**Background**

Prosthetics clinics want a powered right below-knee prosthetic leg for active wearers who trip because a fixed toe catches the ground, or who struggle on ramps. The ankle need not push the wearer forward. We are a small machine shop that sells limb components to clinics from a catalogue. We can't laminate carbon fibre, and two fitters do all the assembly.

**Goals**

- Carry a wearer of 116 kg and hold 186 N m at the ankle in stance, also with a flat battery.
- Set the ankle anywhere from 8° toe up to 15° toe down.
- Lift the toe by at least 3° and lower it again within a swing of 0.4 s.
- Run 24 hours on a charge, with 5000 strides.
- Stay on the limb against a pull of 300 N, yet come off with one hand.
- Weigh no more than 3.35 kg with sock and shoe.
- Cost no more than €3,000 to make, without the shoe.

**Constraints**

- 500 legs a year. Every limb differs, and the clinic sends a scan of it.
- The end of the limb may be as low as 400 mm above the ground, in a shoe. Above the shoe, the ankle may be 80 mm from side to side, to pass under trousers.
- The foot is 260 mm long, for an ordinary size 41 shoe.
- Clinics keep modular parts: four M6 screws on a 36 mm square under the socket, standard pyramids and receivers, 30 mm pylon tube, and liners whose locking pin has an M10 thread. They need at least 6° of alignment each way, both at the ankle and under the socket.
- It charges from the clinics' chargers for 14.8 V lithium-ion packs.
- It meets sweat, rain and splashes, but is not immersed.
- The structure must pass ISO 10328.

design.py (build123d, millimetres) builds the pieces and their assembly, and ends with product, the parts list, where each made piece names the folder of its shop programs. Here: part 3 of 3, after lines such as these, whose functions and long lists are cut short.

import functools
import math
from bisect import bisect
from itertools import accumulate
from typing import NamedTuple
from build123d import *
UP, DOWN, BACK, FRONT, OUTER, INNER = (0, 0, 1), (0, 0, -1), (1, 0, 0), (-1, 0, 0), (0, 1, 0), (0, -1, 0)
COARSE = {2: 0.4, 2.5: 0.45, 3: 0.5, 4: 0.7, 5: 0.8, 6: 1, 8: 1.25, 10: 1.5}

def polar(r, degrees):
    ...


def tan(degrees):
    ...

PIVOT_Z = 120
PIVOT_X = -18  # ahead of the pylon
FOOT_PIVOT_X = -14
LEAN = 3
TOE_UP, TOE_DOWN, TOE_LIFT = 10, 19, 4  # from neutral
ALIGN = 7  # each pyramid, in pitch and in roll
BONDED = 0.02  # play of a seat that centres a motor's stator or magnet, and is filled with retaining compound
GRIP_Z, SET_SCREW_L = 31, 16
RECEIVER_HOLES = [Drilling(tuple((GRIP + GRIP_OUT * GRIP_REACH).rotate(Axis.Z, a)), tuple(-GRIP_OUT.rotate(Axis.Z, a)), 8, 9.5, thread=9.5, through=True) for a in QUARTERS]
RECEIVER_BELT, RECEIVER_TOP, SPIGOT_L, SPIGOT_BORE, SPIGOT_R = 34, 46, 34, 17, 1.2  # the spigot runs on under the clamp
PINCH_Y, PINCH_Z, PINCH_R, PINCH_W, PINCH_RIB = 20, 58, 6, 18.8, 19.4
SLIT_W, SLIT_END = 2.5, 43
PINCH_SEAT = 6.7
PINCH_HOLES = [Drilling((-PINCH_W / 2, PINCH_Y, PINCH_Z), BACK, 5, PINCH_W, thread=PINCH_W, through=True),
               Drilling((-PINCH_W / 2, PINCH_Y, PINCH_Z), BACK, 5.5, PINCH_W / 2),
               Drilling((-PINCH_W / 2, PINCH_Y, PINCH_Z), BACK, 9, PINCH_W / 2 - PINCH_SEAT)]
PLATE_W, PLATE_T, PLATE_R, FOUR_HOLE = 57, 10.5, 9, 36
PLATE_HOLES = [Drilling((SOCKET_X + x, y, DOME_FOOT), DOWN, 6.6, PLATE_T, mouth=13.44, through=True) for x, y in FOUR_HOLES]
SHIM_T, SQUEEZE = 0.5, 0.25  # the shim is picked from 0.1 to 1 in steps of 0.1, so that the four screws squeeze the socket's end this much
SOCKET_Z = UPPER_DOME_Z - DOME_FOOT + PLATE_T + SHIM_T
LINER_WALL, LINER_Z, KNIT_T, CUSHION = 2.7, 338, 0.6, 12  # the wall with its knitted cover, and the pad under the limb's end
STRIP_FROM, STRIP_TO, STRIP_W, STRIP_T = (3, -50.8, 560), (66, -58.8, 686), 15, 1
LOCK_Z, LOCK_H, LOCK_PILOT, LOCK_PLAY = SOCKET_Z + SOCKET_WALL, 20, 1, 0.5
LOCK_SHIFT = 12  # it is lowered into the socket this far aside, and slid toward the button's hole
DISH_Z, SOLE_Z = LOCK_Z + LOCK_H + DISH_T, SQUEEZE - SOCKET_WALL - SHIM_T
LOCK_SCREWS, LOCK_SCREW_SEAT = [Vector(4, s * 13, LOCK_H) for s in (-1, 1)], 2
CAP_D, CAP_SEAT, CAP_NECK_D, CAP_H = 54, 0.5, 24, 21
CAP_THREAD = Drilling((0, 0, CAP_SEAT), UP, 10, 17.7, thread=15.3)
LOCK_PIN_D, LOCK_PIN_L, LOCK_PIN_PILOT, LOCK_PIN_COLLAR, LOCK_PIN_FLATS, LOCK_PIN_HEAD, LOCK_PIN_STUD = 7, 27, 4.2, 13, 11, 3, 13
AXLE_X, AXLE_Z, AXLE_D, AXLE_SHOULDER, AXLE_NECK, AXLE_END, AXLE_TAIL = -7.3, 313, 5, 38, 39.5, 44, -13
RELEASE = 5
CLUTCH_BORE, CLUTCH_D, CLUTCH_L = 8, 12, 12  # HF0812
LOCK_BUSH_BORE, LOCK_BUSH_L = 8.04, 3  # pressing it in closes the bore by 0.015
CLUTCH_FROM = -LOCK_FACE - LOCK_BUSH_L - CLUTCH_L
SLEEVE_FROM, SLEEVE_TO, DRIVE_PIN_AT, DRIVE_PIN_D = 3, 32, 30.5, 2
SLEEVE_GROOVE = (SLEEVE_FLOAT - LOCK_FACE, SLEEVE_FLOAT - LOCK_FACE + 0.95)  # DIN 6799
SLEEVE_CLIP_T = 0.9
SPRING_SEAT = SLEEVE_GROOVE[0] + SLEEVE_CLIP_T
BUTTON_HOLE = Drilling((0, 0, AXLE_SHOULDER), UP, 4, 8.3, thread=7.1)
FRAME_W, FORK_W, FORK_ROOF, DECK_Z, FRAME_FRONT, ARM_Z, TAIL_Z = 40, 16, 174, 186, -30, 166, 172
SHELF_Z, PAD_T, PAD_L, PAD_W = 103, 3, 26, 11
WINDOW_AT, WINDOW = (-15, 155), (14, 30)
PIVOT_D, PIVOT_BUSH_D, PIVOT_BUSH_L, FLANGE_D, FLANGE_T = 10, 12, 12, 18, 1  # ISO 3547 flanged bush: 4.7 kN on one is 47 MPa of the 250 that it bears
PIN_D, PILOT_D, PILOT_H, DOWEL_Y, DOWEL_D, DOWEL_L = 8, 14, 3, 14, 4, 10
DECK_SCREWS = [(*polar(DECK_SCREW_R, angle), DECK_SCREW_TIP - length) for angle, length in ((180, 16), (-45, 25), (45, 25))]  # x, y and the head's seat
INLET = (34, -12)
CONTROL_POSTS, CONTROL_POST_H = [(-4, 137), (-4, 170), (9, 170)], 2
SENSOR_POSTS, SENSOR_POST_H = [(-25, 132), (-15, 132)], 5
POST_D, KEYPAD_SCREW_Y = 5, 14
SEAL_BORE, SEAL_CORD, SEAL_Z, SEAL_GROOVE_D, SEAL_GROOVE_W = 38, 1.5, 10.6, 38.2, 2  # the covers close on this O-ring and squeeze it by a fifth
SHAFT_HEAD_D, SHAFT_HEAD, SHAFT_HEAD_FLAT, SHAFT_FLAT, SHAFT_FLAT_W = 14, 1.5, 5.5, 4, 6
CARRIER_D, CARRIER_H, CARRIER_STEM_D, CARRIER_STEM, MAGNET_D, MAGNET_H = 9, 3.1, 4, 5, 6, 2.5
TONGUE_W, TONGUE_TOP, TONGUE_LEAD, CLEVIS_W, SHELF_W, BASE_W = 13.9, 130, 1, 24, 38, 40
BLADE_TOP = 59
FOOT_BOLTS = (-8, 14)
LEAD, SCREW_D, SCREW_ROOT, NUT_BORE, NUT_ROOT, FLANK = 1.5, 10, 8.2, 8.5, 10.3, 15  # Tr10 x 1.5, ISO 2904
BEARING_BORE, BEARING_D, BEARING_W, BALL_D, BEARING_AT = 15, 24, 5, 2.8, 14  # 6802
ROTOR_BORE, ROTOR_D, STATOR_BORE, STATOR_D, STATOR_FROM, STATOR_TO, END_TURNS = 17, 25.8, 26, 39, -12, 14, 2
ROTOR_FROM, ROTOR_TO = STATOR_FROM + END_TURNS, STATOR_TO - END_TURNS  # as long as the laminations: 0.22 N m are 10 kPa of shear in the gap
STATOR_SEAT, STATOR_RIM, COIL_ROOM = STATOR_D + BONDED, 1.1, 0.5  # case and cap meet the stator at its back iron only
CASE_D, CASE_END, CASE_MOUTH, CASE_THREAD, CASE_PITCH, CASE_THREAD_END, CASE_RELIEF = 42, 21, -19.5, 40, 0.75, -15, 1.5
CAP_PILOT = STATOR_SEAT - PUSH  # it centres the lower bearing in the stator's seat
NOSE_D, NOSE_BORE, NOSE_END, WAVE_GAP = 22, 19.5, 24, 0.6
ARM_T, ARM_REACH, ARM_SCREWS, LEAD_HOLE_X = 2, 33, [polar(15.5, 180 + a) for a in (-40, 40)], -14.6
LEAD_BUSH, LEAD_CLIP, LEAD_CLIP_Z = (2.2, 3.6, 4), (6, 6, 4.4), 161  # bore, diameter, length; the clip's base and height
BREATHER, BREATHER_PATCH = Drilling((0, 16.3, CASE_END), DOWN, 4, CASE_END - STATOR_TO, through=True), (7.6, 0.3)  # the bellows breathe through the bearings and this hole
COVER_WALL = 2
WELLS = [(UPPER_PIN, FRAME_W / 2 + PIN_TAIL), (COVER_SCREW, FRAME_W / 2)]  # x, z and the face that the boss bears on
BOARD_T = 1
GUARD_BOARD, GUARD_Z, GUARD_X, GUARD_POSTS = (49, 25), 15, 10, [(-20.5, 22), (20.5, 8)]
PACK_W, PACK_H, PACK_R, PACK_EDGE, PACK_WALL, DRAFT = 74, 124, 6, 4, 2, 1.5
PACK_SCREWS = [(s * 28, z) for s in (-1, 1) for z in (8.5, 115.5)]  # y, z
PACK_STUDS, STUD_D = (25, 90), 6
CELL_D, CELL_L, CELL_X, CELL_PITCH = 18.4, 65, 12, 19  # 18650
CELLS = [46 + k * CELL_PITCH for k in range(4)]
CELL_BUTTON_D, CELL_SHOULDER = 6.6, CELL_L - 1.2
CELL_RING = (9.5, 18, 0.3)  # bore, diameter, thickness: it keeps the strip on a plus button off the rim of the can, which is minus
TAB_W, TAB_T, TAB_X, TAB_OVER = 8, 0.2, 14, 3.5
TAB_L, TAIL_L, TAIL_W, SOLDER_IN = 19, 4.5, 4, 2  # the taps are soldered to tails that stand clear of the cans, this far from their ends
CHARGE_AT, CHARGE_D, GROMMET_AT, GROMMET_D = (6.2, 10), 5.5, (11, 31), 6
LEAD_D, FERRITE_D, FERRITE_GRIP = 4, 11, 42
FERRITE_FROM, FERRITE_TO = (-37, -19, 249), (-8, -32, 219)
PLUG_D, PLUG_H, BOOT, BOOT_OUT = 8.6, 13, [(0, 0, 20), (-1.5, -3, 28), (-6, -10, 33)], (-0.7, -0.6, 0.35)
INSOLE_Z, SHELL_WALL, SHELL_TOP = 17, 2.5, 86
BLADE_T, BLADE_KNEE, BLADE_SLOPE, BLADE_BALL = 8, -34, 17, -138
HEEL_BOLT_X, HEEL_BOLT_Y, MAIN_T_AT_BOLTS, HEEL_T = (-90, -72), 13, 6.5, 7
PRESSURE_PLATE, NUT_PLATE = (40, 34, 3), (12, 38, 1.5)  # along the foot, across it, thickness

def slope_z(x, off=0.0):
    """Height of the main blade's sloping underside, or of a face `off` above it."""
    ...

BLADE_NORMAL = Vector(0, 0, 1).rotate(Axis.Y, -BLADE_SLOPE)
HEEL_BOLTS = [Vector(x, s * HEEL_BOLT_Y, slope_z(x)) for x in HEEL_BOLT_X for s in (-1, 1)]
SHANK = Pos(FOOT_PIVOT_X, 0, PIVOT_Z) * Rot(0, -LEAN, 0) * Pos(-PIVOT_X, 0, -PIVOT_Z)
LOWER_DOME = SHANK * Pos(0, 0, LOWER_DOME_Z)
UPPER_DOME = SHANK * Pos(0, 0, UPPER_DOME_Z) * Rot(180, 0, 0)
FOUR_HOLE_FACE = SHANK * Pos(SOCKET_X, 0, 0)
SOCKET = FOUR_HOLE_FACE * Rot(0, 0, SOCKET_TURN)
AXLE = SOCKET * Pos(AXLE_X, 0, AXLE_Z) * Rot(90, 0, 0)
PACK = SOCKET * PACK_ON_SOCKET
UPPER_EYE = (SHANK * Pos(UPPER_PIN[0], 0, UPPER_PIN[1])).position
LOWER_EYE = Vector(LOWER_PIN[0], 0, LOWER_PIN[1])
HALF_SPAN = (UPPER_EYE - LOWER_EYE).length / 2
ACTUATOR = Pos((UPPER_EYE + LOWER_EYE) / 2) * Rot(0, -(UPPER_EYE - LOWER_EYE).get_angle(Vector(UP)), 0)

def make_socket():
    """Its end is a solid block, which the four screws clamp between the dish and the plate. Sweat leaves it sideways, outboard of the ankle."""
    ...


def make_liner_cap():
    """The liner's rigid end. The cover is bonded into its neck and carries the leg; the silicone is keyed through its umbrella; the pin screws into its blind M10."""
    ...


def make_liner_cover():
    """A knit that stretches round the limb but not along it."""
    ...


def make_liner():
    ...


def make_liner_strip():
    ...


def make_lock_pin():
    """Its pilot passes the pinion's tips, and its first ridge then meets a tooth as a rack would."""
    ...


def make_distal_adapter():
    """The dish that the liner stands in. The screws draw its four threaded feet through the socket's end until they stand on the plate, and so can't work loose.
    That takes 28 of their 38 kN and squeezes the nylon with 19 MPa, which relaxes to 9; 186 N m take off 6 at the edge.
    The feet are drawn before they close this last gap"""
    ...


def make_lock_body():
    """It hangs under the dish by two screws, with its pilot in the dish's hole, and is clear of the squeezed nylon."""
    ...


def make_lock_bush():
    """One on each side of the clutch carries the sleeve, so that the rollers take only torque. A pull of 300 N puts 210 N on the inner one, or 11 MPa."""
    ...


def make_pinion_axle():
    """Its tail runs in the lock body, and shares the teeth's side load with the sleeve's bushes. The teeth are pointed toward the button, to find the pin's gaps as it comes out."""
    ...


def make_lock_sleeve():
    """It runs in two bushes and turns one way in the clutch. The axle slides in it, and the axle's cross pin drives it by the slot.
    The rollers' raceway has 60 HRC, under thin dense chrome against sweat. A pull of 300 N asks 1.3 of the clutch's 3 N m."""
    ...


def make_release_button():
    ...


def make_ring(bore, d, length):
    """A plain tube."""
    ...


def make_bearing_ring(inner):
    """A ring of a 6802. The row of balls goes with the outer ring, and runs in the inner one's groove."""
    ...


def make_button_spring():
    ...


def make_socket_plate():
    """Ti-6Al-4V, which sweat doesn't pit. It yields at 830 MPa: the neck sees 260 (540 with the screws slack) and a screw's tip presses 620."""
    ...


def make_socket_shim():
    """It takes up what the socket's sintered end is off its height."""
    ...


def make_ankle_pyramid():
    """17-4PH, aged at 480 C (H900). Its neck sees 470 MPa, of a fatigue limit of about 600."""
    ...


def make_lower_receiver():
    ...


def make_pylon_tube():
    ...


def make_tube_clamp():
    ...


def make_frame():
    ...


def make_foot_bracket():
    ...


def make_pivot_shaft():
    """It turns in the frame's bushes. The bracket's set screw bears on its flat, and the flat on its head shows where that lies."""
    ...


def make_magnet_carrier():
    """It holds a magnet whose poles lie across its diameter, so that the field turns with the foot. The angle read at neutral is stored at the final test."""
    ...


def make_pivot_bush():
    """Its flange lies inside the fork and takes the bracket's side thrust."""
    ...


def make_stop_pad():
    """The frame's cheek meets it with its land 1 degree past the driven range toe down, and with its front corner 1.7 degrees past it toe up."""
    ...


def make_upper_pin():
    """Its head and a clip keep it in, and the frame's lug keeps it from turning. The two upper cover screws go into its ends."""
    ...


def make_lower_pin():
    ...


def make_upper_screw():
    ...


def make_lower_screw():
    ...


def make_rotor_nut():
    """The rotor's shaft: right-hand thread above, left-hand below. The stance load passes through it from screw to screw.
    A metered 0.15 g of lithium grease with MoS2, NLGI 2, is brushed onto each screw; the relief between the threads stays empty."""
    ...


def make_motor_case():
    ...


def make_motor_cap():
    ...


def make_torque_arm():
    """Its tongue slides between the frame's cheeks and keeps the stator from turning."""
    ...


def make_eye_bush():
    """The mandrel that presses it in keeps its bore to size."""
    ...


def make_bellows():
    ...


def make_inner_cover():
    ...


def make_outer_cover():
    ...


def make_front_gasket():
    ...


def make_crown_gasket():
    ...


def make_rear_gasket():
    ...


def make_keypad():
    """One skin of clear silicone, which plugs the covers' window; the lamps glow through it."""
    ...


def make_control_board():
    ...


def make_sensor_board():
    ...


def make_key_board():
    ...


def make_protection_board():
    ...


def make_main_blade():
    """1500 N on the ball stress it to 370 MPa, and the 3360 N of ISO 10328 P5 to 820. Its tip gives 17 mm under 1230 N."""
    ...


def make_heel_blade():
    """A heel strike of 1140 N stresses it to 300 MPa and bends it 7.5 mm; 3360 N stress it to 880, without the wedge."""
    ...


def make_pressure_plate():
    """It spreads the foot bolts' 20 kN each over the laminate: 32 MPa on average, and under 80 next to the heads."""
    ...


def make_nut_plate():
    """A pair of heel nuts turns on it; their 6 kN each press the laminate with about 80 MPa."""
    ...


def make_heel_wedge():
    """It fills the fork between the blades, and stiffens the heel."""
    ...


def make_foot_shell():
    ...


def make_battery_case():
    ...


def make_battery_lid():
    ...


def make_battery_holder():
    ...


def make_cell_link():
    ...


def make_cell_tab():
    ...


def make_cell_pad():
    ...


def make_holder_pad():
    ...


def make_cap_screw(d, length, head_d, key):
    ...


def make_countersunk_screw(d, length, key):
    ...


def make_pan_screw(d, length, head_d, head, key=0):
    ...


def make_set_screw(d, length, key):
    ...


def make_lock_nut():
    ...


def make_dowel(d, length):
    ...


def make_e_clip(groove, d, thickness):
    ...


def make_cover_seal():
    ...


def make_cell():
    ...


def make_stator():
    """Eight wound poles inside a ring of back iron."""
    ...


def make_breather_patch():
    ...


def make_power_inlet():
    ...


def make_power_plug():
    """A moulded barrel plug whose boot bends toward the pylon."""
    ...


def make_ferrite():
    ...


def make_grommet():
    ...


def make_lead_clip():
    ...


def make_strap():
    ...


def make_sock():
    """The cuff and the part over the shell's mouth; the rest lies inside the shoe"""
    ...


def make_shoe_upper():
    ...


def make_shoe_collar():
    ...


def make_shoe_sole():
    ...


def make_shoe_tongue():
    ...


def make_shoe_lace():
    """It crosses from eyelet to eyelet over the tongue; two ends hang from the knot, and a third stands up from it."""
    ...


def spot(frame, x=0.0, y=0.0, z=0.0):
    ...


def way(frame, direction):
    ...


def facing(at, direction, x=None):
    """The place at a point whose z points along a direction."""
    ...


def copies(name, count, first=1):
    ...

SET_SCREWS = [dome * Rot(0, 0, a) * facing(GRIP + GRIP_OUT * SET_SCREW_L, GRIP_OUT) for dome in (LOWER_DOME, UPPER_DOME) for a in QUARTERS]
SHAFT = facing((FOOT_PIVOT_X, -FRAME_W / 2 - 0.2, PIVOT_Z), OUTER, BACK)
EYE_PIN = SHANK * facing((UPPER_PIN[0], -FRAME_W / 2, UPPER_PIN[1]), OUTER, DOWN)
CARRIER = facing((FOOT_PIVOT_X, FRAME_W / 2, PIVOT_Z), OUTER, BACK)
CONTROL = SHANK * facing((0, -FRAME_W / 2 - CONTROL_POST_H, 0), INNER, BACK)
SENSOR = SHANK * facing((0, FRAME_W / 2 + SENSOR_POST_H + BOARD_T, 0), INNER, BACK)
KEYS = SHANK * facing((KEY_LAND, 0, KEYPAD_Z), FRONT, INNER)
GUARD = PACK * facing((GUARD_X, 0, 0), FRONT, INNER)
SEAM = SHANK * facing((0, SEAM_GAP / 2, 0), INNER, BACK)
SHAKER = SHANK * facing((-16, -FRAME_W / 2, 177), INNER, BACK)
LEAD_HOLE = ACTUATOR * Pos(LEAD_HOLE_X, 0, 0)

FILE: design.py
CLIP = SHANK * facing((WINDOW_AT[0] - WINDOW[0] / 2, -(FRAME_W + FORK_W) / 4, LEAD_CLIP_Z), BACK, UP)
PLUG = SHANK * Pos(*INLET, TAIL_Z + 1.5)
GROMMET = PACK * facing((GROMMET_AT[0], PACK_W / 2 - (GROMMET_AT[0] - PACK_WALL) * tan(DRAFT), GROMMET_AT[1]), OUTER)
FERRITE = SHANK * facing((Vector(FERRITE_FROM) + Vector(FERRITE_TO)) / 2, Vector(FERRITE_TO) - Vector(FERRITE_FROM))
STRIP_WAY = Vector(STRIP_TO) - Vector(STRIP_FROM)
FLIP = Rot(180, 0, 0)

if __name__ == "__main__":
    set_screw, bush, bellows, stop_pad = make_set_screw(8, SET_SCREW_L, 4), make_eye_bush(), make_bellows(), make_stop_pad()
    pin_clip, rear_deck_screw = make_e_clip(6, 12, 0.7), make_cap_screw(5, 25, 8.5, 4)
    pivot_bush, link, tab, lock_nut = make_pivot_bush(), make_cell_link(), make_cell_tab(), make_lock_nut()
    inner_ring, outer_ring, cell, insulator = make_bearing_ring(inner=True), make_bearing_ring(inner=False), make_cell(), make_ring(*CELL_RING)
    plate_screw, heel_screw, foot_bolt = make_countersunk_screw(6, 25, 4), make_countersunk_screw(5, 22, 3), make_pan_screw(8, 25, 14, 4.4, 5)
    cover_screw, arm_screw, board_screw = make_cap_screw(3, 8, 5.5, 2.5), make_pan_screw(2.5, 6, 5, 2.1), make_pan_screw(2, 5, 4, 1.6)
    lid_screw, post_screw, dowel = make_pan_screw(2.2, 8, 4.2, 1.8), make_pan_screw(2.2, 6, 4.2, 1.8), make_dowel(DOWEL_D, DOWEL_L)
    nut_plate, lock_bush, lock_screw = make_nut_plate(), make_lock_bush(), make_cap_screw(3, 8, 5.5, 2.5)
    bearings = [ACTUATOR * Pos(0, 0, z) for z in (BEARING_AT, -BEARING_AT - BEARING_W)]
    cells = [PACK * facing((CELL_X, -s * CELL_L / 2, z), (0, s, 0)) for z, s in zip(CELLS, (1, -1, 1, -1))]
    assembly = Compound(children=[
        SHANK * make_frame(),  # Frame-1
        LOWER_DOME * make_ankle_pyramid(),  # Ankle pyramid-1
        *[SHANK * Pos(0, s * DOWEL_Y, DECK_Z - DOWEL_L / 2) * dowel for s in (-1, 1)],  # Pyramid dowel
        SHANK * facing((0, 0, FORK_ROOF), DOWN) * make_cap_screw(8, 20, 13, 6),  # Pyramid bolt-1
        SHANK * facing(DECK_SCREWS[0], DOWN) * make_cap_screw(5, 16, 8.5, 4),  # Front deck screw-1
        *[SHANK * facing(at, DOWN) * rear_deck_screw for at in DECK_SCREWS[1:]],  # Rear deck screw
        LOWER_DOME * Pos(0, 0, SEAL_Z) * make_cover_seal(),  # Cover seal-1
        *[SHANK * facing((PIVOT_X, s * FORK_W / 2, PIVOT_Z), (0, s, 0)) * pivot_bush for s in (-1, 1)],  # Pivot bearing
        Pos() * make_foot_bracket(),  # Foot bracket-1
        SHAFT * make_pivot_shaft(),  # Pivot shaft-1
        facing((FOOT_PIVOT_X - SHAFT_FLAT - 6, 0, PIVOT_Z), FRONT) * make_set_screw(5, 6, 2.5),  # Shaft screw-1
        CARRIER * make_magnet_carrier(),  # Magnet carrier-1
        CARRIER * Pos(0, 0, CARRIER_H - MAGNET_H) * make_dowel(MAGNET_D, MAGNET_H),  # Sensor magnet-1
        *[Pos(FOOT_PIVOT_X, s * (SHELF_W - PAD_W) / 2, SHELF_Z) * stop_pad for s in (-1, 1)],  # Stop pad
        ACTUATOR * make_motor_case(),  # Motor case-1
        ACTUATOR * make_motor_cap(),  # Motor cap-1
        ACTUATOR * Pos(0, 0, STATOR_FROM) * make_stator(),  # Stator-1
        ACTUATOR * Pos(0, 0, ROTOR_FROM) * make_ring(ROTOR_BORE, ROTOR_D, ROTOR_TO - ROTOR_FROM),  # Rotor magnet-1
        ACTUATOR * make_rotor_nut(),  # Rotor nut-1
        *[place * inner_ring for place in bearings],  # Rotor bearing inner ring
        *[place * outer_ring for place in bearings],  # Rotor bearing outer ring
        ACTUATOR * Pos(0, 0, -BEARING_AT - BEARING_W - WAVE_GAP) * make_ring(20, BEARING_D - 0.3, WAVE_GAP),  # Wave washer-1
        ACTUATOR * Pos(*BREATHER.at) * make_breather_patch(),  # Breather patch-1
        ACTUATOR * Pos(0, 0, CASE_END) * make_torque_arm(),  # Torque arm-1
        *[ACTUATOR * Pos(x, y, CASE_END + ARM_T) * arm_screw for x, y in ARM_SCREWS],  # Arm screw
        ACTUATOR * Pos(0, 0, HALF_SPAN) * make_upper_screw(),  # Upper screw-1
        ACTUATOR * FLIP * Pos(0, 0, HALF_SPAN) * make_lower_screw(),  # Lower screw-1
        *[ACTUATOR * end * bellows for end in (Pos(), FLIP)],  # Bellows
        *[facing(eye, OUTER) * bush for eye in (UPPER_EYE, LOWER_EYE)],  # Eye bush
        EYE_PIN * make_upper_pin(),  # Upper pin-1
        facing(LOWER_EYE, OUTER) * Pos(0, 0, -CLEVIS_W / 2) * make_lower_pin(),  # Lower pin-1
        facing(LOWER_EYE, OUTER, FRONT) * Pos(0, 0, CLEVIS_W / 2 + 0.12) * pin_clip,  # Pin clip-1
        EYE_PIN * Pos(0, 0, FRAME_W + 0.12) * pin_clip,  # Pin clip-2
        SHANK * make_inner_cover(),  # Inner cover-1
        SHANK * make_outer_cover(),  # Outer cover-1
        SEAM * make_front_gasket(),  # Front gasket-1
        SEAM * make_crown_gasket(),  # Crown gasket-1
        SEAM * make_rear_gasket(),  # Rear gasket-1
        *[SHANK * facing((x, s * (face + COVER_WALL), z), (0, s, 0)) * cover_screw for s in (-1, 1) for (x, z), face in WELLS],  # Cover screw
        CONTROL * make_control_board(),  # Control board-1
        SENSOR * make_sensor_board(),  # Angle sensor board-1
        KEYS * make_key_board(),  # Key board-1
        KEYS * Pos(0, 0, BOARD_T) * make_keypad(),  # Keypad-1
        *[CONTROL * Pos(x, z, BOARD_T) * board_screw for x, z in CONTROL_POSTS],  # Board screw
        *[SENSOR * Pos(x, z, 0) * FLIP * board_screw for x, z in SENSOR_POSTS],  # Board screw
        *[KEYS * Pos(s * KEYPAD_SCREW_Y, 0, BOARD_T) * board_screw for s in (-1, 1)],  # Board screw
        LEAD_HOLE * Pos(0, 0, CASE_END - LEAD_BUSH[2]) * make_ring(*LEAD_BUSH),  # Lead bush-1
        CLIP * make_lead_clip(),  # Lead clip-1
        SHAKER * make_dowel(10, 3),  # Vibration motor-1
        SHANK * Pos(*INLET, TAIL_Z) * make_power_inlet(),  # Power inlet-1
        PLUG * make_power_plug(),  # Power plug-1
        FERRITE * make_ferrite(),  # Lead ferrite-1
        Pos() * make_main_blade(),  # Main blade-1
        Pos() * make_heel_blade(),  # Heel blade-1
        Pos() * make_heel_wedge(),  # Heel wedge-1
        facing((sum(FOOT_BOLTS) / 2, 0, BLADE_TOP - BLADE_T), DOWN, BACK) * make_pressure_plate(),  # Pressure plate-1
        *[facing((x, 0, BLADE_TOP - BLADE_T - PRESSURE_PLATE[2]), DOWN) * foot_bolt for x in FOOT_BOLTS],  # Foot bolt
        *[facing(p - BLADE_NORMAL * HEEL_T, -BLADE_NORMAL) * heel_screw for p in HEEL_BOLTS],  # Heel screw
        *[Pos(Vector(x, 0, slope_z(x)) + BLADE_NORMAL * MAIN_T_AT_BOLTS) * Rot(0, -BLADE_SLOPE, 0) * nut_plate for x in HEEL_BOLT_X],  # Nut plate
        *[facing(p + BLADE_NORMAL * (MAIN_T_AT_BOLTS + NUT_PLATE[2]), BLADE_NORMAL) * lock_nut for p in HEEL_BOLTS],  # Heel nut
        Pos() * make_foot_shell(),  # Foot shell-1
        Pos() * make_sock(),  # Sock-1
        Pos() * make_shoe_sole(),  # Shoe sole-1
        Pos() * make_shoe_upper(),  # Shoe upper-1
        Pos() * make_shoe_collar(),  # Shoe collar-1
        Pos() * make_shoe_tongue(),  # Shoe tongue-1
        Pos() * make_shoe_lace(),  # Shoe lace-1
        LOWER_DOME * make_lower_receiver(),  # Lower receiver-1
        LOWER_DOME * Pos(0, 0, RECEIVER_TOP) * make_pylon_tube(),  # Pylon tube-1
        UPPER_DOME * make_tube_clamp(),  # Tube clamp-1
        UPPER_DOME * facing((-PINCH_SEAT, PINCH_Y, PINCH_Z), FRONT) * make_cap_screw(5, 16, 8.5, 4),  # Pinch bolt-1
        *[place * set_screw for place in SET_SCREWS],  # Set screw
        UPPER_DOME * make_socket_plate(),  # Socket plate-1
        *[UPPER_DOME * Pos(*hole.at) * plate_screw for hole in PLATE_HOLES],  # Plate screw
        FOUR_HOLE_FACE * Pos(0, 0, SOCKET_Z - SHIM_T) * make_socket_shim(),  # Socket shim-1
        SOCKET * make_socket(),  # Socket-1
        FOUR_HOLE_FACE * Pos(0, 0, LOCK_Z) * make_distal_adapter(),  # Distal adapter-1
        SOCKET * Pos(0, 0, LOCK_Z) * make_lock_body(),  # Lock body-1
        *[SOCKET * Pos(0, 0, LOCK_Z + LOCK_SCREW_SEAT) * Pos(at) * lock_screw for at in LOCK_SCREWS],  # Lock screw
        *[AXLE * Pos(0, 0, z) * lock_bush for z in (CLUTCH_FROM - LOCK_BUSH_L, CLUTCH_FROM + CLUTCH_L)],  # Lock bush
        AXLE * Pos(0, 0, CLUTCH_FROM) * make_ring(CLUTCH_BORE, CLUTCH_D, CLUTCH_L),  # One-way clutch-1
        AXLE * make_lock_sleeve(),  # Lock sleeve-1
        AXLE * Pos(0, 0, SLEEVE_GROOVE[0]) * Rot(0, 0, -90) * make_e_clip(7, 14, SLEEVE_CLIP_T),  # Sleeve clip-1
        AXLE * make_pinion_axle(),  # Pinion axle-1
        AXLE * facing((0, -4, DRIVE_PIN_AT), OUTER) * make_ring(1.2, DRIVE_PIN_D, 8),  # Drive pin-1
        AXLE * Pos(0, 0, SPRING_SEAT) * make_button_spring(),  # Button spring-1
        AXLE * make_release_button(),  # Release button-1
        SOCKET * Pos(0, 0, DISH_Z + CAP_SEAT) * make_lock_pin(),  # Lock pin-1
        SOCKET * Pos(0, 0, DISH_Z) * make_liner_cap(),  # Liner cap-1
        SOCKET * Pos(0, 0, LINER_Z) * make_liner(),  # Liner-1
        SOCKET * Pos(0, 0, LINER_Z) * make_liner_cover(),  # Liner cover-1
        SOCKET * facing(STRIP_FROM, STRIP_WAY.cross(Vector(INNER)).cross(STRIP_WAY), STRIP_WAY) * make_liner_strip(),  # Liner strip-1
        PACK * make_battery_case(),  # Battery case-1
        PACK * make_battery_lid(),  # Battery lid-1
        *[PACK * facing((0, y, z), FRONT) * lid_screw for y, z in PACK_SCREWS],  # Lid screw
        *[place * cell for place in cells],  # Cell
        *[place * Pos(0, 0, CELL_SHOULDER) * insulator for place in cells],  # Cell insulator
        *[PACK * facing((TAB_X, s * CELL_L / 2, z + CELL_PITCH / 2), (0, s, 0), BACK) * link for z, s in zip(CELLS, (1, -1, 1))],  # Cell link
        *[PACK * facing((TAB_X, -CELL_L / 2, z), INNER, BACK) * tab for z in (CELLS[0] + TAB_OVER - TAB_L / 2, CELLS[-1] - TAB_OVER + TAB_L / 2)],  # Cell tab
        PACK * facing((PACK_WALL, 0, sum(CELLS) / 4), BACK, OUTER) * make_cell_pad(),  # Cell pad-1
        GUARD * make_protection_board(),  # Protection board-1
        *[GUARD * Pos(-y, z, BOARD_T) * post_screw for y, z in GUARD_POSTS],  # Post screw
        GROMMET * make_grommet(),  # Grommet-1
        PACK * make_battery_holder(),  # Battery holder-1
        PACK * facing((-PACK_WALL, 0, sum(PACK_STUDS) / 2), FRONT, OUTER) * make_holder_pad(),  # Holder pad-1
        SOCKET * make_strap(),  # Strap-1
    ])

    def made(name, material, finish, **more):
        return name, {"folder": name.lower().replace(" ", "_"), "material": material, "finish": finish, **more}

    def bought(name, what, finish=None, material=None, grams=None, **more):
        return name, {key: value for key, value in dict(bought=what, finish=finish, material=material, grams=grams, **more).items() if value is not None}

    def thread(male, d, pitch, z0, z1):
        return [{"male": male, "d": d, "pitch": pitch, "from": [0, 0, z0], "to": [0, 0, z1]}]

    def tapped(hole, start=0.0):
        return {"male": False, "d": hole.d, "pitch": hole.pitch, **{key: list(Vector(hole.at) + Vector(hole.along) * depth) for key, depth in (("from", start), ("to", hole.thread))}}

    def bands(*seats):
        """Limits on diameters about a turned piece's axis, each as its z, size and ISO 286 band."""
        return {"features": [{"at": [0, 0, z], "d": d, "size": band} for z, d, band in seats]}

    def put(what, frame, direction, travel):
        return {"put": [what] if isinstance(what, str) else what, "from": way(frame, direction), "travel": travel}

    def joint(name, kind, on, moves, frame, axis, **more):
        return {"name": name, "type": kind, "on": on, "moves": moves, "at": spot(frame), "axis": way(frame, axis), **more}

    def end(on, by, frame, at, out, row=None, **more):
        return {"on": on, "by": by, "at": spot(frame, *at), "out": way(frame, out), **({"row": way(frame, row)} if row else {}), **more}

    def hold(frame, at, along, **how):
        return {**how, "at": spot(frame, *at), "along": way(frame, along)}

    def via(frame, *points):
        return [spot(frame, *point) for point in points]

    def on_board(name, reference):
        return {"board": f"{name} board-1", "ref": reference}

    def loom(name, after, a, b, run, wires, size, amps, **more):
        """A harness between two ends whose pins are in the same order."""
        return {"name": name, "after": after, "ends": {"a": a, "b": b}, "runs": [["a", *run, "b"]], **more,
                "wires": [[net, f"a.{k}", f"b.{k}", f"{size} {colour}", amps] for k, (net, colour) in enumerate(wires.items(), 1)]}

    def cell_tap(side, z, x):
        """The way of a wire up the gap between the cells' ends and the wall."""
        return via(PACK, (x, side * 28, 34), (x, side * 33.6, 39), (x, side * 33.6, z - 6))

    ALLOY, ALUMINIUM, STAINLESS, SHEET = "aluminium 7075-T6", "aluminium 6061-T6", "stainless steel 420", "stainless spring steel 301"
    TITANIUM = "titanium grade 5"  # Ti-6Al-4V, annealed
    MOTOR = "frameless two-phase hybrid stepper motor kit 39 x 26, 17 bore, 3 ohm 3.5 mH 1 A, 0.22 N m holding, 0.14 N m at 460 rpm on a 15 V chopper"
    ROTOR_BEARING = "deep groove ball bearing 6802 C3, 15 x 24 x 5"  # the wider clearance, as the upper one is pressed on both rings
    BLADES = "low-profile carbon-epoxy prosthetic foot blades, size 26, for 116 kg, tested to ISO 10328"
    TUBE_ADAPTER = "modular prosthetic tube adapter 30 mm, Ti-6Al-4V receiver, for 150 kg, tested to ISO 10328, cut to length"
    GRIP_THREADS = [tapped(hole) for hole in RECEIVER_HOLES]
    DECK_BOLTS = ["Pyramid bolt-1", "Front deck screw-1", *copies("Rear deck screw", 2)]
    TAIL_X, TAP_Y, TAP_REACH = TAB_X - TAB_W / 2 - TAIL_L + SOLDER_IN, CELL_L / 2 + TAB_T, TAB_L - TAB_OVER - SOLDER_IN
    SUPPLY_AMPS = 1.2
    GASKETS = ["Front gasket-1", "Crown gasket-1", "Rear gasket-1"]
    SHOE = "canvas skate shoe, size 41"
    FOOT, BACKED_OFF, ALIGNMENT = Pos(), 1260, {"tilt": [-ALIGN, ALIGN], "lean": [-ALIGN, ALIGN], "turn": [-3, 3]}  # the turn is only play: the screws square the pyramid
    product = {
        "name": "Below-knee prosthesis with motor-positioned ankle",
        "yearly": 500,
        "pieces": dict([
            made("Frame", ALLOY, "aluminium"), made("Foot bracket", ALLOY, "aluminium"), made("Ankle pyramid", "stainless steel 17-4PH", "stainless steel"), made("Pivot shaft", STAINLESS, "stainless steel"),
            made("Magnet carrier", "brass C360", "brass"), made("Stop pad", "rubber PU", "black rubber"),  # the pads are of 95 Shore A, 3 +-0.1 thick
            made("Motor case", ALUMINIUM, "aluminium", threads=thread(False, CASE_THREAD, CASE_PITCH, CASE_MOUTH, CASE_THREAD_END)),
            made("Motor cap", ALUMINIUM, "aluminium", threads=thread(True, CASE_THREAD, CASE_PITCH, CASE_THREAD_END + 1, CASE_MOUTH + CASE_RELIEF)),
            made("Rotor nut", "phosphor bronze", "bronze"), made("Upper screw", "alloy steel 42CrMo4", "blackened steel"), made("Lower screw", "alloy steel 42CrMo4", "blackened steel"),
            made("Torque arm", "acetal (POM)", "white plastic"), made("Bellows", "silicone", "black rubber"), made("Eye bush", "phosphor bronze", "bronze"),
            made("Upper pin", STAINLESS, "stainless steel"), made("Lower pin", STAINLESS, "stainless steel"),
            made("Inner cover", "PC-ABS", "#b4b8be plastic"), made("Outer cover", "PC-ABS", "#b4b8be plastic"), made("Keypad", "silicone", "#dfe3e6 rubber"),
            made("Front gasket", "foam", "grey foam"), made("Crown gasket", "foam", "grey foam"), made("Rear gasket", "foam", "grey foam"),
            made("Control board", "FR4", "green"), made("Angle sensor board", "FR4", "green"), made("Key board", "FR4", "green"), made("Protection board", "FR4", "green"),
            made("Pressure plate", SHEET, "stainless steel"), made("Nut plate", SHEET, "stainless steel"),
            made("Heel wedge", "rubber NR", "grey rubber"), made("Foot shell", "rubber EPDM", "#d9a877 rubber"),
            made("Socket plate", TITANIUM, "titanium"), made("Socket shim", SHEET, "stainless steel"), made("Socket", "PA12", "#1c1e23 plastic"), made("Distal adapter", ALUMINIUM, "aluminium"),
            made("Lock body", ALUMINIUM, "aluminium"), made("Lock sleeve", "bearing steel 100Cr6", "chrome"), made("Lock bush", "phosphor bronze", "bronze"),
            made("Pinion axle", STAINLESS, "stainless steel", threads=thread(True, 4, COARSE[4], AXLE_END, AXLE_NECK)),
            made("Button spring", "stainless steel 304", "stainless steel"),
            made("Release button", ALUMINIUM, "aluminium", threads=thread(False, 4, COARSE[4], AXLE_SHOULDER, AXLE_SHOULDER + BUTTON_HOLE.thread)),
            made("Lock pin", STAINLESS, "stainless steel", threads=thread(True, CAP_THREAD.d, CAP_THREAD.pitch, LOCK_PIN_STUD, 3)),
            made("Liner cap", ALUMINIUM, "aluminium", threads=[tapped(CAP_THREAD)]),
            made("Liner", "silicone", "#6b3a20 rubber"), made("Liner strip", "fabric", "#c9b49c fabric"),
            made("Battery case", "PC-ABS V0", "black plastic"), made("Battery lid", "PC-ABS V0", "black plastic"), made("Battery holder", "PC-ABS", "black plastic"),
            made("Cell link", "steel DC01", "nickel"), made("Cell tab", "steel DC01", "nickel"), made("Cell pad", "foam", "grey foam"), made("Holder pad", "foam", "black foam"),
            bought("Main blade", BLADES, "black plastic", "carbon fibre", 103), bought("Heel blade", BLADES, "black plastic", "carbon fibre", 66),
            bought("Lower receiver", TUBE_ADAPTER, "titanium", "titanium grade 5", 144, threads=GRIP_THREADS), bought("Pylon tube", TUBE_ADAPTER, "aluminium", ALLOY, 18),
            bought("Tube clamp", "modular prosthetic tube clamp adapter 30 mm, Ti-6Al-4V, for 150 kg, tested to ISO 10328", "titanium", "titanium grade 5", 102,
                   threads=[*GRIP_THREADS, tapped(PINCH_HOLES[0], (PINCH_W + SLIT_W) / 2)]),
            bought("Liner cover", "knitted nylon liner stockinette with a low-stretch distal matrix", "#6b3a20 fabric", "fabric", 30),
            bought("Stator", MOTOR, "copper", "steel", 108), bought("Rotor magnet", MOTOR, "blackened steel", "steel", 49),
            bought("Rotor bearing inner ring", ROTOR_BEARING, "steel", "steel", 2.5), bought("Rotor bearing outer ring", ROTOR_BEARING, "steel", "steel", 4.9),
            bought("Wave washer", "bearing preload wave washer 23.7 x 20, free height 1.5", "steel", "spring steel", 0.3),
            bought("Breather patch", "self-adhesive vent patch 7.6 mm, waterproof membrane on a polyester backing", "white plastic", "PET", 0.02),
            bought("Pivot bearing", "flanged plain bush ISO 3547, PTFE-lined bronze, 10 x 12 x 12, flange 18 x 1", "bronze", "bronze", 4),
            bought("One-way clutch", "stainless drawn-cup roller clutch HF0812, 8 x 12 x 12, with waterproof grease", "stainless steel", "stainless steel", 3.5),
            bought("Sensor magnet", "diametrically magnetised NdFeB disc magnet 6 x 2.5, N35H, nickel plated (AS5000-MD6H)", "nickel", "steel", 0.5),
            bought("Pyramid dowel", "ISO2338 4x10"), bought("Drive pin", "slotted spring pin 2 x 8, ISO 8752", "steel", "spring steel", 0.1),
            bought("Pyramid bolt", "ISO4762 M8x20"), bought("Front deck screw", "ISO4762 M5x16"), bought("Rear deck screw", "ISO4762 M5x25"),  # class 12.9
            bought("Cover seal", f"ORING {SEAL_BORE}x{SEAL_CORD}"), bought("Shaft screw", "ISO4026 M5x6"), bought("Arm screw", "ISO7045 M2.5x6"), bought("Cover screw", "ISO4762 M3x8 nylon patch", "blackened steel"),
            bought("Board screw", "ISO7045 M2x5"), bought("Foot bolt", "ISO7380 M8x25"), bought("Heel screw", "ISO10642 M5x22"), bought("Heel nut", "ISO7040 M5"),
            bought("Pinch bolt", "ISO4762 M5x16"), bought("Set screw", "ISO4026 M8x16"), bought("Plate screw", "ISO10642 M6x25"), bought("Lock screw", "ISO4762 M3x8", "stainless steel"),
            bought("Lid screw", "TAPPING 2.2x8"), bought("Post screw", "TAPPING 2.2x6"), bought("Pin clip", "DIN6799 6"), bought("Sleeve clip", "DIN6799 7"),
            bought("Cell", "lithium-ion cell 18650 in its steel can, 3.7 V 1.8 Ah", "nickel", "steel", 44),
            bought("Cell insulator", "self-adhesive fish-paper insulating ring for an 18650's plus end, 18 x 9.5 x 0.3", "green", "card", 0.06),
            bought("Vibration motor", "coin vibration motor 10 x 3, 3 V 0.07 A, with leads", "steel", "steel", 1),
            bought("Power inlet", "sealed DC panel socket 3.5 x 1.35, M6 x 0.75, 24 V 2 A", "nickel", "brass", 1.5, threads=thread(True, 6, 0.75, 0, -6)),
            bought("Power plug", "rubber-moulded angled DC plug 3.5 x 1.35, 24 V 2 A", "black rubber", "rubber", 3),
            bought("Lead ferrite", "overmoulded ferrite sleeve for 4 mm cable", "black plastic", "PVC", 8),
            bought("Grommet", "strain relief grommet for 4 mm cable, 6 mm hole", "black rubber", "rubber", 0.4),

            bought("Lead bush", "rubber cable sleeve 2.2 x 3.6 x 4", "black rubber", "rubber", 0.1), bought("Lead clip", "self-adhesive nylon wire clip, 2.3 mm", "white plastic", "PA6", 0.1),
            bought("Strap", "hook-and-loop cinch strap 20 x 500", "black fabric", "fabric", 9),
            bought("Sock", "knitted ankle sock", "white fabric", "fabric", 20, prop=True),
            bought("Shoe sole", SHOE, "#d8d5cf rubber", "rubber", 250, prop=True), bought("Shoe upper", SHOE, "#1478b4 fabric", "fabric", 96, prop=True),
            bought("Shoe collar", SHOE, "#1478b4 fabric", "fabric", 4, prop=True),
            bought("Shoe tongue", SHOE, "#15171c fabric", "fabric", 12, prop=True), bought("Shoe lace", SHOE, "#4fd046 fabric", "fabric", 5, prop=True),
        ]),
        # These seats centre the rotor in its air gap of 0.1
        "tolerances": {"Motor case": bands((0, STATOR_SEAT, "H6")), "Rotor nut": bands((0, ROTOR_BORE - BONDED, "h6")),
                       "Motor cap": bands((STATOR_FROM - 1, CAP_PILOT, "h6"), (-BEARING_AT - BEARING_W / 2, BEARING_D, "H6"))},
        "bodies": {
            "shank": ["Frame-1"],
            "foot": ["Foot bracket-1", "Pivot shaft-1", "Shaft screw-1", "Magnet carrier-1", "Sensor magnet-1", *copies("Stop pad", 2), "Lower pin-1", "Pin clip-1",
                     "Main blade-1", "Heel blade-1", "Heel wedge-1", "Pressure plate-1", *copies("Foot bolt", 2), *copies("Heel screw", 4), *copies("Nut plate", 2), *copies("Heel nut", 4), "Foot shell-1",
                     "Sock-1", "Shoe sole-1", "Shoe upper-1", "Shoe collar-1", "Shoe tongue-1", "Shoe lace-1"],
            "upper screw": ["Upper screw-1", "Eye bush-1", "Bellows-1"],
            "motor": ["Motor case-1", "Motor cap-1", "Stator-1", *copies("Rotor bearing outer ring", 2), "Wave washer-1", "Lead bush-1", "Breather patch-1", "Torque arm-1", *copies("Arm screw", 2)],
            "rotor": ["Rotor nut-1", "Rotor magnet-1", *copies("Rotor bearing inner ring", 2)],
            "lower screw": ["Lower screw-1", "Eye bush-2", "Bellows-2"],
            "pylon": ["Lower receiver-1", "Pylon tube-1"],
            "clamp": ["Tube clamp-1", "Pinch bolt-1"],
            **{f"set screw {k}": [f"Set screw-{k}"] for k in range(1, 9)},
            "socket": ["Socket plate-1", *copies("Plate screw", 4), "Socket shim-1", "Socket-1", "Distal adapter-1", "Lock body-1", *copies("Lock screw", 2), *copies("Lock bush", 2), "One-way clutch-1",
                       "Battery case-1", "Battery lid-1", *copies("Lid screw", 4), *copies("Cell", 4), *copies("Cell insulator", 4), *copies("Cell link", 3), *copies("Cell tab", 2), "Cell pad-1", "Protection board-1", *copies("Post screw", 2),
                       "Grommet-1", "Battery holder-1", "Holder pad-1", "Strap-1"],
            "lock sleeve": ["Lock sleeve-1", "Sleeve clip-1", "Button spring-1"],
            "lock button": ["Pinion axle-1", "Drive pin-1", "Release button-1"],
            "liner": ["Lock pin-1", "Liner cap-1", "Liner-1", "Liner cover-1", "Liner strip-1"],
        },
        "joins": [
            *[[c, "Frame-1", "press"] for c in copies("Pyramid dowel", 2) + copies("Pivot bearing", 2)], ["Drive pin-1", "Pinion axle-1", "press"],  # a spring pin, which takes up what hardening does to its hole
            ["Magnet carrier-1", "Pivot shaft-1", "glue"], ["Sensor magnet-1", "Magnet carrier-1", "glue"], *[[c, "Foot bracket-1", "glue"] for c in copies("Stop pad", 2)],
            ["Rotor bearing outer ring-1", "Motor case-1", "press"], ["Stator-1", "Motor case-1", "glue"], ["Rotor magnet-1", "Rotor nut-1", "glue"], *[[c, "Rotor nut-1", "press"] for c in copies("Rotor bearing inner ring", 2)],
            # The cover screws go in dry, locked by their nylon patch: liquid threadlocker cracks PC-ABS.
            # Threadlocker; the set screws, pinch bolt and plate screws get the removable kind once they are set
            *[[a, b, "glue"] for a, b in [("Motor cap-1", "Motor case-1"), ("Shaft screw-1", "Foot bracket-1"), ("Release button-1", "Pinion axle-1"), ("Lock pin-1", "Liner cap-1"),
                                          ("Power inlet-1", "Frame-1"), *[(c, "Ankle pyramid-1") for c in DECK_BOLTS], *[(c, "Foot bracket-1") for c in copies("Foot bolt", 2)]]],
            ["Eye bush-1", "Upper screw-1", "press"], ["Eye bush-2", "Lower screw-1", "press"], ["Bellows-1", "Upper screw-1", "snap"], ["Bellows-2", "Lower screw-1", "snap"],
            ["Lead bush-1", "Motor case-1", "press"], ["Lead clip-1", "Frame-1", "glue"], ["Breather patch-1", "Motor case-1", "glue"], *[[c, "Outer cover-1", "glue"] for c in GASKETS],
            ["Vibration motor-1", "Frame-1", "glue"], ["Keypad-1", "Key board-1", "glue"], ["Heel wedge-1", "Heel blade-1", "glue"],
            ["Power plug-1", "Power inlet-1", "press"],  # the socket's contact spring holds it, and a hand pulls it
            ["Pylon tube-1", "Lower receiver-1", "glue"], *[[c, "Lock body-1", "press"] for c in ("One-way clutch-1", *copies("Lock bush", 2))],
            ["Distal adapter-1", "Socket-1", "glue"],  # it fills the gap round the dish, and cures with the screws tight
            ["Liner cover-1", "Liner cap-1", "glue"], ["Liner-1", "Liner cap-1", "overmould"], ["Liner-1", "Liner cover-1", "overmould"], ["Liner strip-1", "Liner cover-1", "sew"],
            *[[f"Cell insulator-{k}", f"Cell-{k}", "glue"] for k in (1, 2, 3, 4)],
            *[[f"Cell link-{k}", f"Cell-{k + j}", "weld"] for k in (1, 2, 3) for j in (0, 1)], ["Cell tab-1", "Cell-1", "weld"], ["Cell tab-2", "Cell-4", "weld"],  # spot welds
            *[[c, "Battery case-1", "glue"] for c in copies("Cell", 4)], ["Cell pad-1", "Battery lid-1", "glue"], ["Grommet-1", "Battery case-1", "snap"],
            ["Holder pad-1", "Battery holder-1", "glue"], ["Holder pad-1", "Socket-1", "glue"],  # foam tape, sticky on both faces
            ["Strap-1", "Socket-1", "tie"], ["Strap-1", "Battery case-1", "tie"],  # drawn tight and closed by hook and loop
        ],
        "joints": [
            joint("ankle", "hinge", "shank", "foot", Pos(FOOT_PIVOT_X, 0, PIVOT_Z), OUTER, range=[-TOE_DOWN - LEAN, TOE_UP - LEAN], lifted=True),
            joint("actuator rock", "hinge", "shank", "upper screw", Pos(UPPER_EYE), OUTER, range=[-12, 4]),
            joint("upper stroke", "slide", "upper screw", "motor", ACTUATOR, DOWN, range=[-9.5, 2.7]),
            joint("rotor", "hinge", "motor", "rotor", ACTUATOR, UP),
            joint("lower stroke", "slide", "motor", "lower screw", ACTUATOR, DOWN, range=[-9.5, 2.7]),
            *[joint(f"set screw {k}", "screw", "pylon" if k < 5 else "clamp", f"set screw {k}", place, UP, pitch=COARSE[8], range=[0, 4500], comes_out=True)
              for k, place in enumerate(SET_SCREWS, 1)],
            joint("lower alignment", "ball", "shank", "pylon", LOWER_DOME, UP, range=ALIGNMENT,
                  after={f"set screw {k}": BACKED_OFF for k in range(1, 5)}, holds_by=["Set screw-1", "Ankle pyramid-1"]),
            # With the pinch bolt eased and the lead unplugged it turns all round; within this range the lead can stay plugged
            joint("toe-out", "hinge", "pylon", "clamp", UPPER_DOME * Pos(0, 0, PINCH_Z), DOWN, range=[-30, 45], holds_by=["Tube clamp-1", "Pylon tube-1"]),
            joint("upper alignment", "ball", "clamp", "socket", UPPER_DOME, DOWN, range=ALIGNMENT,
                  after={f"set screw {k}": BACKED_OFF for k in range(5, 9)}, holds_by=["Set screw-5", "Socket plate-1"]),
            # The clutch lets it turn only the way that the pin drives it on going in
            joint("lock ratchet", "hinge", "socket", "lock sleeve", AXLE, UP, after={"release": RELEASE}),
            joint("release", "slide", "lock sleeve", "lock button", AXLE, DOWN, range=[0, RELEASE]),
            joint("step out", "slide", "socket", "liner", SOCKET * Pos(0, 0, AXLE_Z), UP, range=[0, 270], after={"release": RELEASE}, comes_out=True, holds_by=["Lock pin-1", "Pinion axle-1"]),
        ],
        "loops": [{"between": ["lower screw", "foot"], "at": list(LOWER_EYE), "axis": OUTER}],
        "couples": [{"follows": "rotor", "drive": "upper stroke", "ratio": -360 / LEAD, "between": ["Rotor nut-1", "Upper screw-1"]},
                    {"follows": "lower stroke", "drive": "rotor", "ratio": -LEAD / 360, "between": ["Lower screw-1", "Rotor nut-1"], "left": True}],
        "stops": [{"joint": "release", "at": 0, "between": ["Pinion axle-1", "Lock sleeve-1"]}, {"joint": "release", "at": RELEASE, "between": ["Drive pin-1", "Lock sleeve-1"]},
                  {"joint": "step out", "at": 0, "between": ["Liner cap-1", "Distal adapter-1"]}],
        "springs": [{"copy": "Button spring-1", "from": ["lock sleeve", spot(AXLE, z=SPRING_SEAT)], "to": ["lock button", spot(AXLE, z=AXLE_SHOULDER)]}],
        "bends": [["Sock-1", c] for c in ("Motor case-1", "Stator-1", "Motor cap-1", "Lower screw-1")],  # with the toe down, the actuator stretches the sock
        "slings": [["Sock-1", "shank", "foot"], ["Bellows-1", "motor", "upper screw"], ["Bellows-2", "motor", "lower screw"]],  # a knit that stretches, and rubber that folds
        # At 25 degrees a second the rotor makes 350 to 460 rpm and pulls out at 0.14 N m, of which its inertia and bearings take 0.015.
        # The rest x ratio 85 at the shortest lever x 0.25 for the threads (friction 0.15) is 2.6 N m; bellows and sock take up to 0.3.
        # The shod foot takes 0.8 N m with the leg level, and up to 1.7 N m in a swing of 2 g.
        # A swing lasts 0.4 s: the toe rises 4 degrees and comes back, 0.19 s each way with the ramps. Slopes and seats are followed over several strides.
        # In stance, 186 N m puts 4.6 kN on the screws, and their friction is 3.2 times what would turn the nut.
        "drives": [{"joint": "ankle", "by": ["Stator-1", "Rotor magnet-1"], "rated": 2.3, "peak": 2.6, "speed": 25}],
        "tools": [{"on": "Foot shell-1", "at": [-50, 0, INSOLE_Z], "payload_kg": 0.4}],  # the motor lifts only shoe and sock, never the wearer
        # Rails. Four cells give 14.8 V, 1.8 Ah; past the protection board's switches and its 2 A fuse, the battery lead and the inlet loom take it to the control board.
        # There VM (0.9 A, or 1.2 A from a nearly flat pack; 1.5 A fuse, 200 uF and a surge clamp) feeds two bridges of 2 A peak each, and a step-down regulator gives 3.3 V, of which 0.025 A is used, and 0.15 A during a warning.
        # The bridges sleep but for 0.4 s in each swing: 5000 strides at 13 W and 24 hours of logic take 9.6 Wh of the pack's 26.6.
        # Stepper: the two bridges, 1 A peak a phase, by the motor leads. It has no brake: the screws lock themselves.
        # Angle sensor: 3.3 V and I2C, by the sensor loom. Accelerometer and beeper: on the board. Vibration motor: 3.3 V, low-side switch, by its leads.
        # Keys and lamps: the keypad loom. The power key puts the bridges to sleep; pulling the plug cuts them off.
        # The boards are varnished. Each plug on them is filled with dielectric grease, mated, and sealed over with neutral-cure silicone, as are the inlet's lugs
        "harnesses": [
            loom("Motor leads", "Board screw-1", end("Stator-1", "lead", LEAD_HOLE, (0, 0, STATOR_TO), UP, pins={str(k): spot(LEAD_HOLE, *polar(0.66, 90 * k), STATOR_TO) for k in range(1, 5)}),
                 {**on_board("Control", "J2"), "fitted_in_place": True},
                 [5, "bush", 50, *via(SHANK, (5, 1, 154), (-5, 3, 160), (-16, -1, 161)), "clip", 19, *via(SHANK, (-17, -22.5, 161.5))],
                 {"A1": "red", "A2": "blue", "B2": "green", "B1": "black"}, "AWG28 silicone", 1,
                 holds={"bush": hold(LEAD_HOLE, (0, 0, CASE_END - LEAD_BUSH[2] / 2), UP, by="Lead bush-1"), "clip": hold(CLIP, (0, 0, LEAD_CLIP[2] / 2), OUTER, by="Lead clip-1")}),
            loom("Sensor loom", "Board screw-4", on_board("Angle sensor", "J1"), on_board("Control", "J3"), [62, *via(SHANK, (-17, 20, 149), (-14, 0, 147), (-14, -20, 144.5))],
                 {"+3V3": "red", "GND": "black", "SDA": "blue", "SCL": "yellow"}, "AWG30 PTFE", 0.02),
            loom("Keypad loom", "Board screw-6", on_board("Key", "J1"), on_board("Control", "J4"), [39, *via(SHANK, (-19, -3, 152), (-15, -20, 152.5))],
                 {"KEY_A": "white", "KEY_B": "grey", "GND": "black", "LAMP_A": "green", "LAMP_B": "orange"}, "AWG30 PTFE", 0.01),
            loom("Vibration leads", "Board screw-1", end("Vibration motor-1", "lead", SHAKER, (5, 0, 1.5), BACK, OUTER, pitch=0.8), on_board("Control", "J5"),
                 [19, *via(SHANK, (-5, -23, 179), (0.5, -24.4, 179.5))], {"+3V3": "red", "SHAKER": "blue"}, "AWG32 PTFE", 0.07),
            {"name": "Inlet loom", "after": "Board screw-1",  # two wires and two contacts to each pole, and an empty way between them: it doesn't fit the motor's socket
             "ends": {"a": end("Power inlet-1", "solder", SHANK * Pos(*INLET, TAIL_Z), (0, -2.4, -7.7), INNER, BACK, pitch=1.6), "b": on_board("Control", "J1")},
             "runs": [["a", 18, *via(SHANK, (32, -22.5, 162.5)), "b"]],
             "wires": [[net, f"a.{lug}", f"b.{pin}", f"AWG28 PTFE {colour}", SUPPLY_AMPS / 2] for lug, net, colour, pins in ((1, "VIN", "red", (1, 2)), (2, "GND", "black", (4, 5))) for pin in pins]},
            # The taps are soldered on the bench and inspected; the cells then go into the case with their loom, which is plugged in last
            {"name": "Cell taps", "after": "Cell tab-2",
             "ends": {"board": {**on_board("Protection", "J1"), "after": "Post screw-1"},
                      **{name: end(f"Cell link-{k}", "solder", PACK, (TAIL_X, side * TAP_Y, z + CELL_PITCH / 2), (0, side * 0.3, -1))
                         for k, (name, side, z) in enumerate(zip(("first", "second", "third"), (1, -1, 1), CELLS), 1)},
                      "minus": end("Cell tab-1", "solder", PACK, (TAB_X - SOLDER_IN, -TAP_Y, CELLS[0] - TAP_REACH), (-1, -0.3, 0)),
                      "plus": end("Cell tab-2", "solder", PACK, (TAB_X - SOLDER_IN, -TAP_Y, CELLS[-1] + TAP_REACH), (-1, -0.4, -1))},
             "runs": [["board", 43, *via(PACK, (8, -6, 32), (5, -26, 31)), "minus"],
                      *[{"via": ["board", length, *via(PACK, (6, side * 5, 34)), *cell_tap(side, z, x), name], "dressed": True}
                        for name, length, side, z, x in [("first", 53, 1, 54, TAIL_X), ("second", 74, -1, 73, TAIL_X), ("third", 92, 1, 84, 4), ("plus", 119, -1, 110, 4)]]],
             "wires": [["CELL1", "board.1", "first.1", "AWG28 PTFE blue", 0.01], ["CELL3", "board.2", "third.1", "AWG28 PTFE yellow", 0.01], ["BAT", "board.3", "plus.1", "AWG26 PTFE red", SUPPLY_AMPS],
                       ["CELL2", "board.4", "second.1", "AWG28 PTFE white", 0.01], ["GND", "board.5", "minus.1", "AWG26 PTFE black", SUPPLY_AMPS]]},
            {"name": "Battery lead", "after": "Power plug-1",
             "ends": {"board": {**on_board("Protection", "J3"), "after": "Post screw-1", "fitted_in_place": True}, "jacket": {"by": "strip", "body": "socket", **hold(GROMMET, (0, 0, -10), UP)},
                      "plug": end("Power inlet-1", "barrel", PLUG, BOOT[-1], BOOT_OUT, drawn="Power plug-1")},
             "holds": {"grommet": hold(GROMMET, (0, 0, 2), UP, by="Grommet-1"),
                       **{name: hold(FERRITE, (0, 0, side * FERRITE_GRIP / 2), UP, by="Lead ferrite-1") for name, side in (("ferrite top", -1), ("ferrite foot", 1))}},
             "runs": [["board", 17, *via(PACK, (8, 18, 33)), "jacket"],
                      ["jacket", 12, "grommet", 242, *via(SOCKET, (60, 62, 386), (40, 54, 358), (12, 46, 316)), *via(SHANK, (-18, 43, 291), (-33, 29, 276), (-45, 5, 264)), "ferrite top",
                       FERRITE_GRIP, "ferrite foot", 45, *via(SHANK, (10, -31, 211)), "plug"]],
             "wires": [["VIN", "board.1", "jacket.1", "AWG26 red", SUPPLY_AMPS], ["RETURN", "board.2", "jacket.2", "AWG26 black", SUPPLY_AMPS]],
             "cables": [{"kind": "2x0.14 flex cable", "d": LEAD_D, "from": "jacket", "to": "plug", "cores": [["VIN", "1", "1", "red", SUPPLY_AMPS], ["RETURN", "2", "2", "black", SUPPLY_AMPS]]}]},
        ],
        "order": [
            {"group": "rotor", "steps": [{"put": ["Rotor nut-1"]}, put("Rotor magnet-1", ACTUATOR, DOWN, 40)]},
            {"group": "upper eye", "steps": [{"put": ["Upper screw-1"]}, put("Eye bush-1", FOOT, INNER, 15)]},
            {"group": "lower eye", "steps": [{"put": ["Lower screw-1"]}, put("Eye bush-2", FOOT, INNER, 15)]},
            {"group": "actuator", "steps": [
                {"put": ["Motor case-1"]}, put(["Rotor bearing inner ring-1", "Rotor bearing outer ring-1"], ACTUATOR, DOWN, 45),
                put("Stator-1", ACTUATOR, DOWN, 40), put("@rotor", ACTUATOR, DOWN, 50), put(["Rotor bearing inner ring-2", "Rotor bearing outer ring-2"], ACTUATOR, DOWN, 15),
                put("Wave washer-1", ACTUATOR, DOWN, 15), put("Motor cap-1", ACTUATOR, DOWN, 20), put("Bellows-1", ACTUATOR, UP, 10), put("Bellows-2", ACTUATOR, DOWN, 10),
                put(["Lead bush-1", "Breather patch-1"], ACTUATOR, UP, 10), put("Torque arm-1", ACTUATOR, FRONT, 20), put(copies("Arm screw", 2), ACTUATOR, UP, 30),
                {**put("@upper eye", ACTUATOR, UP, 35), "lead": LEAD, "at": spot(ACTUATOR)}, {**put("@lower eye", ACTUATOR, DOWN, 35), "lead": -LEAD, "at": spot(ACTUATOR)}]},
            {"group": "bracket", "steps": [{"put": ["Foot bracket-1"]}, put(copies("Stop pad", 2), FOOT, UP, 35)]},
            {"group": "shaft", "steps": [{"put": ["Pivot shaft-1"]}, put("Magnet carrier-1", FOOT, OUTER, 10), put("Sensor magnet-1", FOOT, OUTER, 10)]},
            {"group": "lock", "steps": [
                {"put": ["Lock body-1"]}, *[put(c, AXLE, UP, 45) for c in ("Pinion axle-1", "Lock sleeve-1", "Lock bush-1", "One-way clutch-1", "Lock bush-2")],
                put("Sleeve clip-1", SOCKET, UP, 15), put("Drive pin-1", SOCKET, UP, 15)]},
            {"group": "socket", "steps": [
                {"put": ["Socket-1"]}, {"put": ["@lock"], "path": [way(SOCKET, (0, LOCK_SHIFT, 0)), way(SOCKET, (0, 0, 280))]}, put("Distal adapter-1", SOCKET, UP, 280),
                put(copies("Lock screw", 2), SOCKET, UP, 280), put("Socket shim-1", SOCKET, DOWN, 15), put("Socket plate-1", SOCKET, DOWN, 15), put(copies("Plate screw", 4), SOCKET, DOWN, 40),
                put("Button spring-1", AXLE, UP, 25), put("Release button-1", AXLE, UP, 20)]},
            {"group": "cells", "steps": [
                {"put": copies("Cell", 4)}, put(["Cell insulator-1", "Cell insulator-3"], PACK, OUTER, 10), put(["Cell insulator-2", "Cell insulator-4"], PACK, INNER, 10),
                put(["Cell link-1", "Cell link-3"], PACK, OUTER, 10), put(["Cell link-2", *copies("Cell tab", 2)], PACK, INNER, 10)]},
            {"group": "outer cover", "steps": [{"put": ["Outer cover-1"]}, put(GASKETS, SHANK, INNER, 10)]},
            {"group": "lid", "steps": [{"put": ["Battery lid-1"]}, put("Cell pad-1", PACK, BACK, 10)]},
            {"group": "pack", "steps": [
                {"put": ["Battery case-1"]}, put("Grommet-1", PACK, OUTER, 10), put("@cells", PACK, FRONT, 30), put("Protection board-1", PACK, FRONT, 20),
                put(copies("Post screw", 2), PACK, FRONT, 20), put("@lid", PACK, FRONT, 10), put(copies("Lid screw", 4), PACK, FRONT, 15)]},
            # The liner is pressed into its cover and round its cap in the mould
            {"group": "liner", "steps": [{"put": ["Liner cap-1"]}, {"put": ["Liner cover-1"], "in_place": "opened"}, {"put": ["Liner-1"], "in_place": "poured"},
                                         put("Liner strip-1", SOCKET, INNER, 15), put("Lock pin-1", SOCKET, DOWN, 20)]},
            # Each pivot bush is brought up into the fork and drawn outward onto its flange
            {"put": ["Frame-1"]}, *[{"put": [f"Pivot bearing-{k}"], "path": [way(SHANK, (0, s * PIVOT_BUSH_L, 0)), way(SHANK, (0, 0, -30))]} for k, s in ((1, 1), (2, -1))],
            put(copies("Pyramid dowel", 2), SHANK, UP, 10), put("Ankle pyramid-1", SHANK, UP, 10), put(DECK_BOLTS, SHANK, DOWN, 90), {"put": ["Cover seal-1"], "in_place": "opened"},
            put("Lead clip-1", SHANK, INNER, 15), put("Power inlet-1", SHANK, UP, 30),
            put("@bracket", SHANK, DOWN, 35), put("@shaft", FOOT, INNER, 50), put("Shaft screw-1", FOOT, FRONT, 20),
            put("@actuator", FOOT, BACK, 60), put(["Upper pin-1", "Lower pin-1"], FOOT, INNER, 45), put("Pin clip-1", FOOT, BACK, 20), put("Pin clip-2", SHANK, UP, 20),
            put(["Control board-1", "Vibration motor-1"], SHANK, INNER, 15), put(copies("Board screw", 3), SHANK, INNER, 15),
            put("Angle sensor board-1", SHANK, OUTER, 15), put(copies("Board screw", 2, 4), SHANK, OUTER, 15),
            put("Key board-1", SHANK, FRONT, 15), put(copies("Board screw", 2, 6), SHANK, FRONT, 15), put("Keypad-1", SHANK, FRONT, 15),
            put("Inner cover-1", SHANK, INNER, 40), put("@outer cover", SHANK, OUTER, 40), put(copies("Cover screw", 2), SHANK, INNER, 25), put(copies("Cover screw", 2, 3), SHANK, OUTER, 25),
            put("Main blade-1", FOOT, DOWN, 15), put("Pressure plate-1", FOOT, DOWN, 15), put(copies("Foot bolt", 2), FOOT, DOWN, 30), put("Heel blade-1", FOOT, -BLADE_NORMAL, 20),
            put(copies("Heel screw", 4), FOOT, -BLADE_NORMAL, 25), put(copies("Nut plate", 2), FOOT, BLADE_NORMAL, 15), put(copies("Heel nut", 4), FOOT, BLADE_NORMAL, 15), put("Heel wedge-1", FOOT, INNER, 50),
            {"put": ["Foot shell-1"], "in_place": "opened"}, {"put": ["Sock-1"], "in_place": "opened"},  # both are stretched on; the shell toe first, until its lip snaps over the heel blade
            put(["Lower receiver-1", "Pylon tube-1"], SHANK, UP, 25), *[put(f"Set screw-{k}", SET_SCREWS[k - 1], UP, 20) for k in range(1, 5)],
            put("Tube clamp-1", SHANK, UP, 35), put("Pinch bolt-1", SHANK, FRONT, 25),
            put("@socket", SHANK, UP, 25), *[put(f"Set screw-{k}", SET_SCREWS[k - 1], UP, 20) for k in range(5, 9)],
            put("Holder pad-1", PACK, BACK, 30), put("Battery holder-1", PACK, BACK, 30), put("@pack", PACK, BACK, 30), {"put": ["Strap-1"], "in_place": "wound"},
            put("Lead ferrite-1", SHANK, INNER, 30), put("Power plug-1", SHANK, UP, 22),  # both come moulded onto the lead
            {"put": ["Shoe sole-1", "Shoe upper-1", "Shoe collar-1", "Shoe tongue-1", "Shoe lace-1"], "in_place": "tied"},  # pulled on and laced
            # The pin also goes in with the button out, turning the pinion
            {**put("@liner", SOCKET, UP, 280), "aside": {c: way(AXLE, (0, 0, -RELEASE)) for c in ("Pinion axle-1", "Drive pin-1", "Release button-1")}},
        ],
        "show": [{"light": True, "seconds": 0.2}, *[{"move": {"ankle": angle}, "seconds": seconds} for angle, seconds in [
            (-LEAN, 0.2), *2 * [(TOE_LIFT - LEAN, 0.2), (-LEAN, 0.2)], (TOE_UP - LEAN, 0.5), (-TOE_DOWN - LEAN, 1.4), (0, 1.1)]],
            *[{"move": move, "seconds": seconds} for move, seconds in [({"release": RELEASE}, 0.3), ({"step out": 60}, 0.7), ({"step out": 0}, 0.7), ({"release": 0}, 0.3)]]],
        "carries": [{"on": ["Distal adapter-1"], "newtons": 1140}],  # a wearer of 116 kg
        "spec": {"grams": 3350, "volts": 14.8, "run_hours": 24, "loads": [{"joint": "ankle", "newton_metres": 186}],
                 "mates": [["Socket plate-1", f"holes {FOUR_HOLE}"], ["Liner cap-1", f"M{CAP_THREAD.d}"]]},
    }
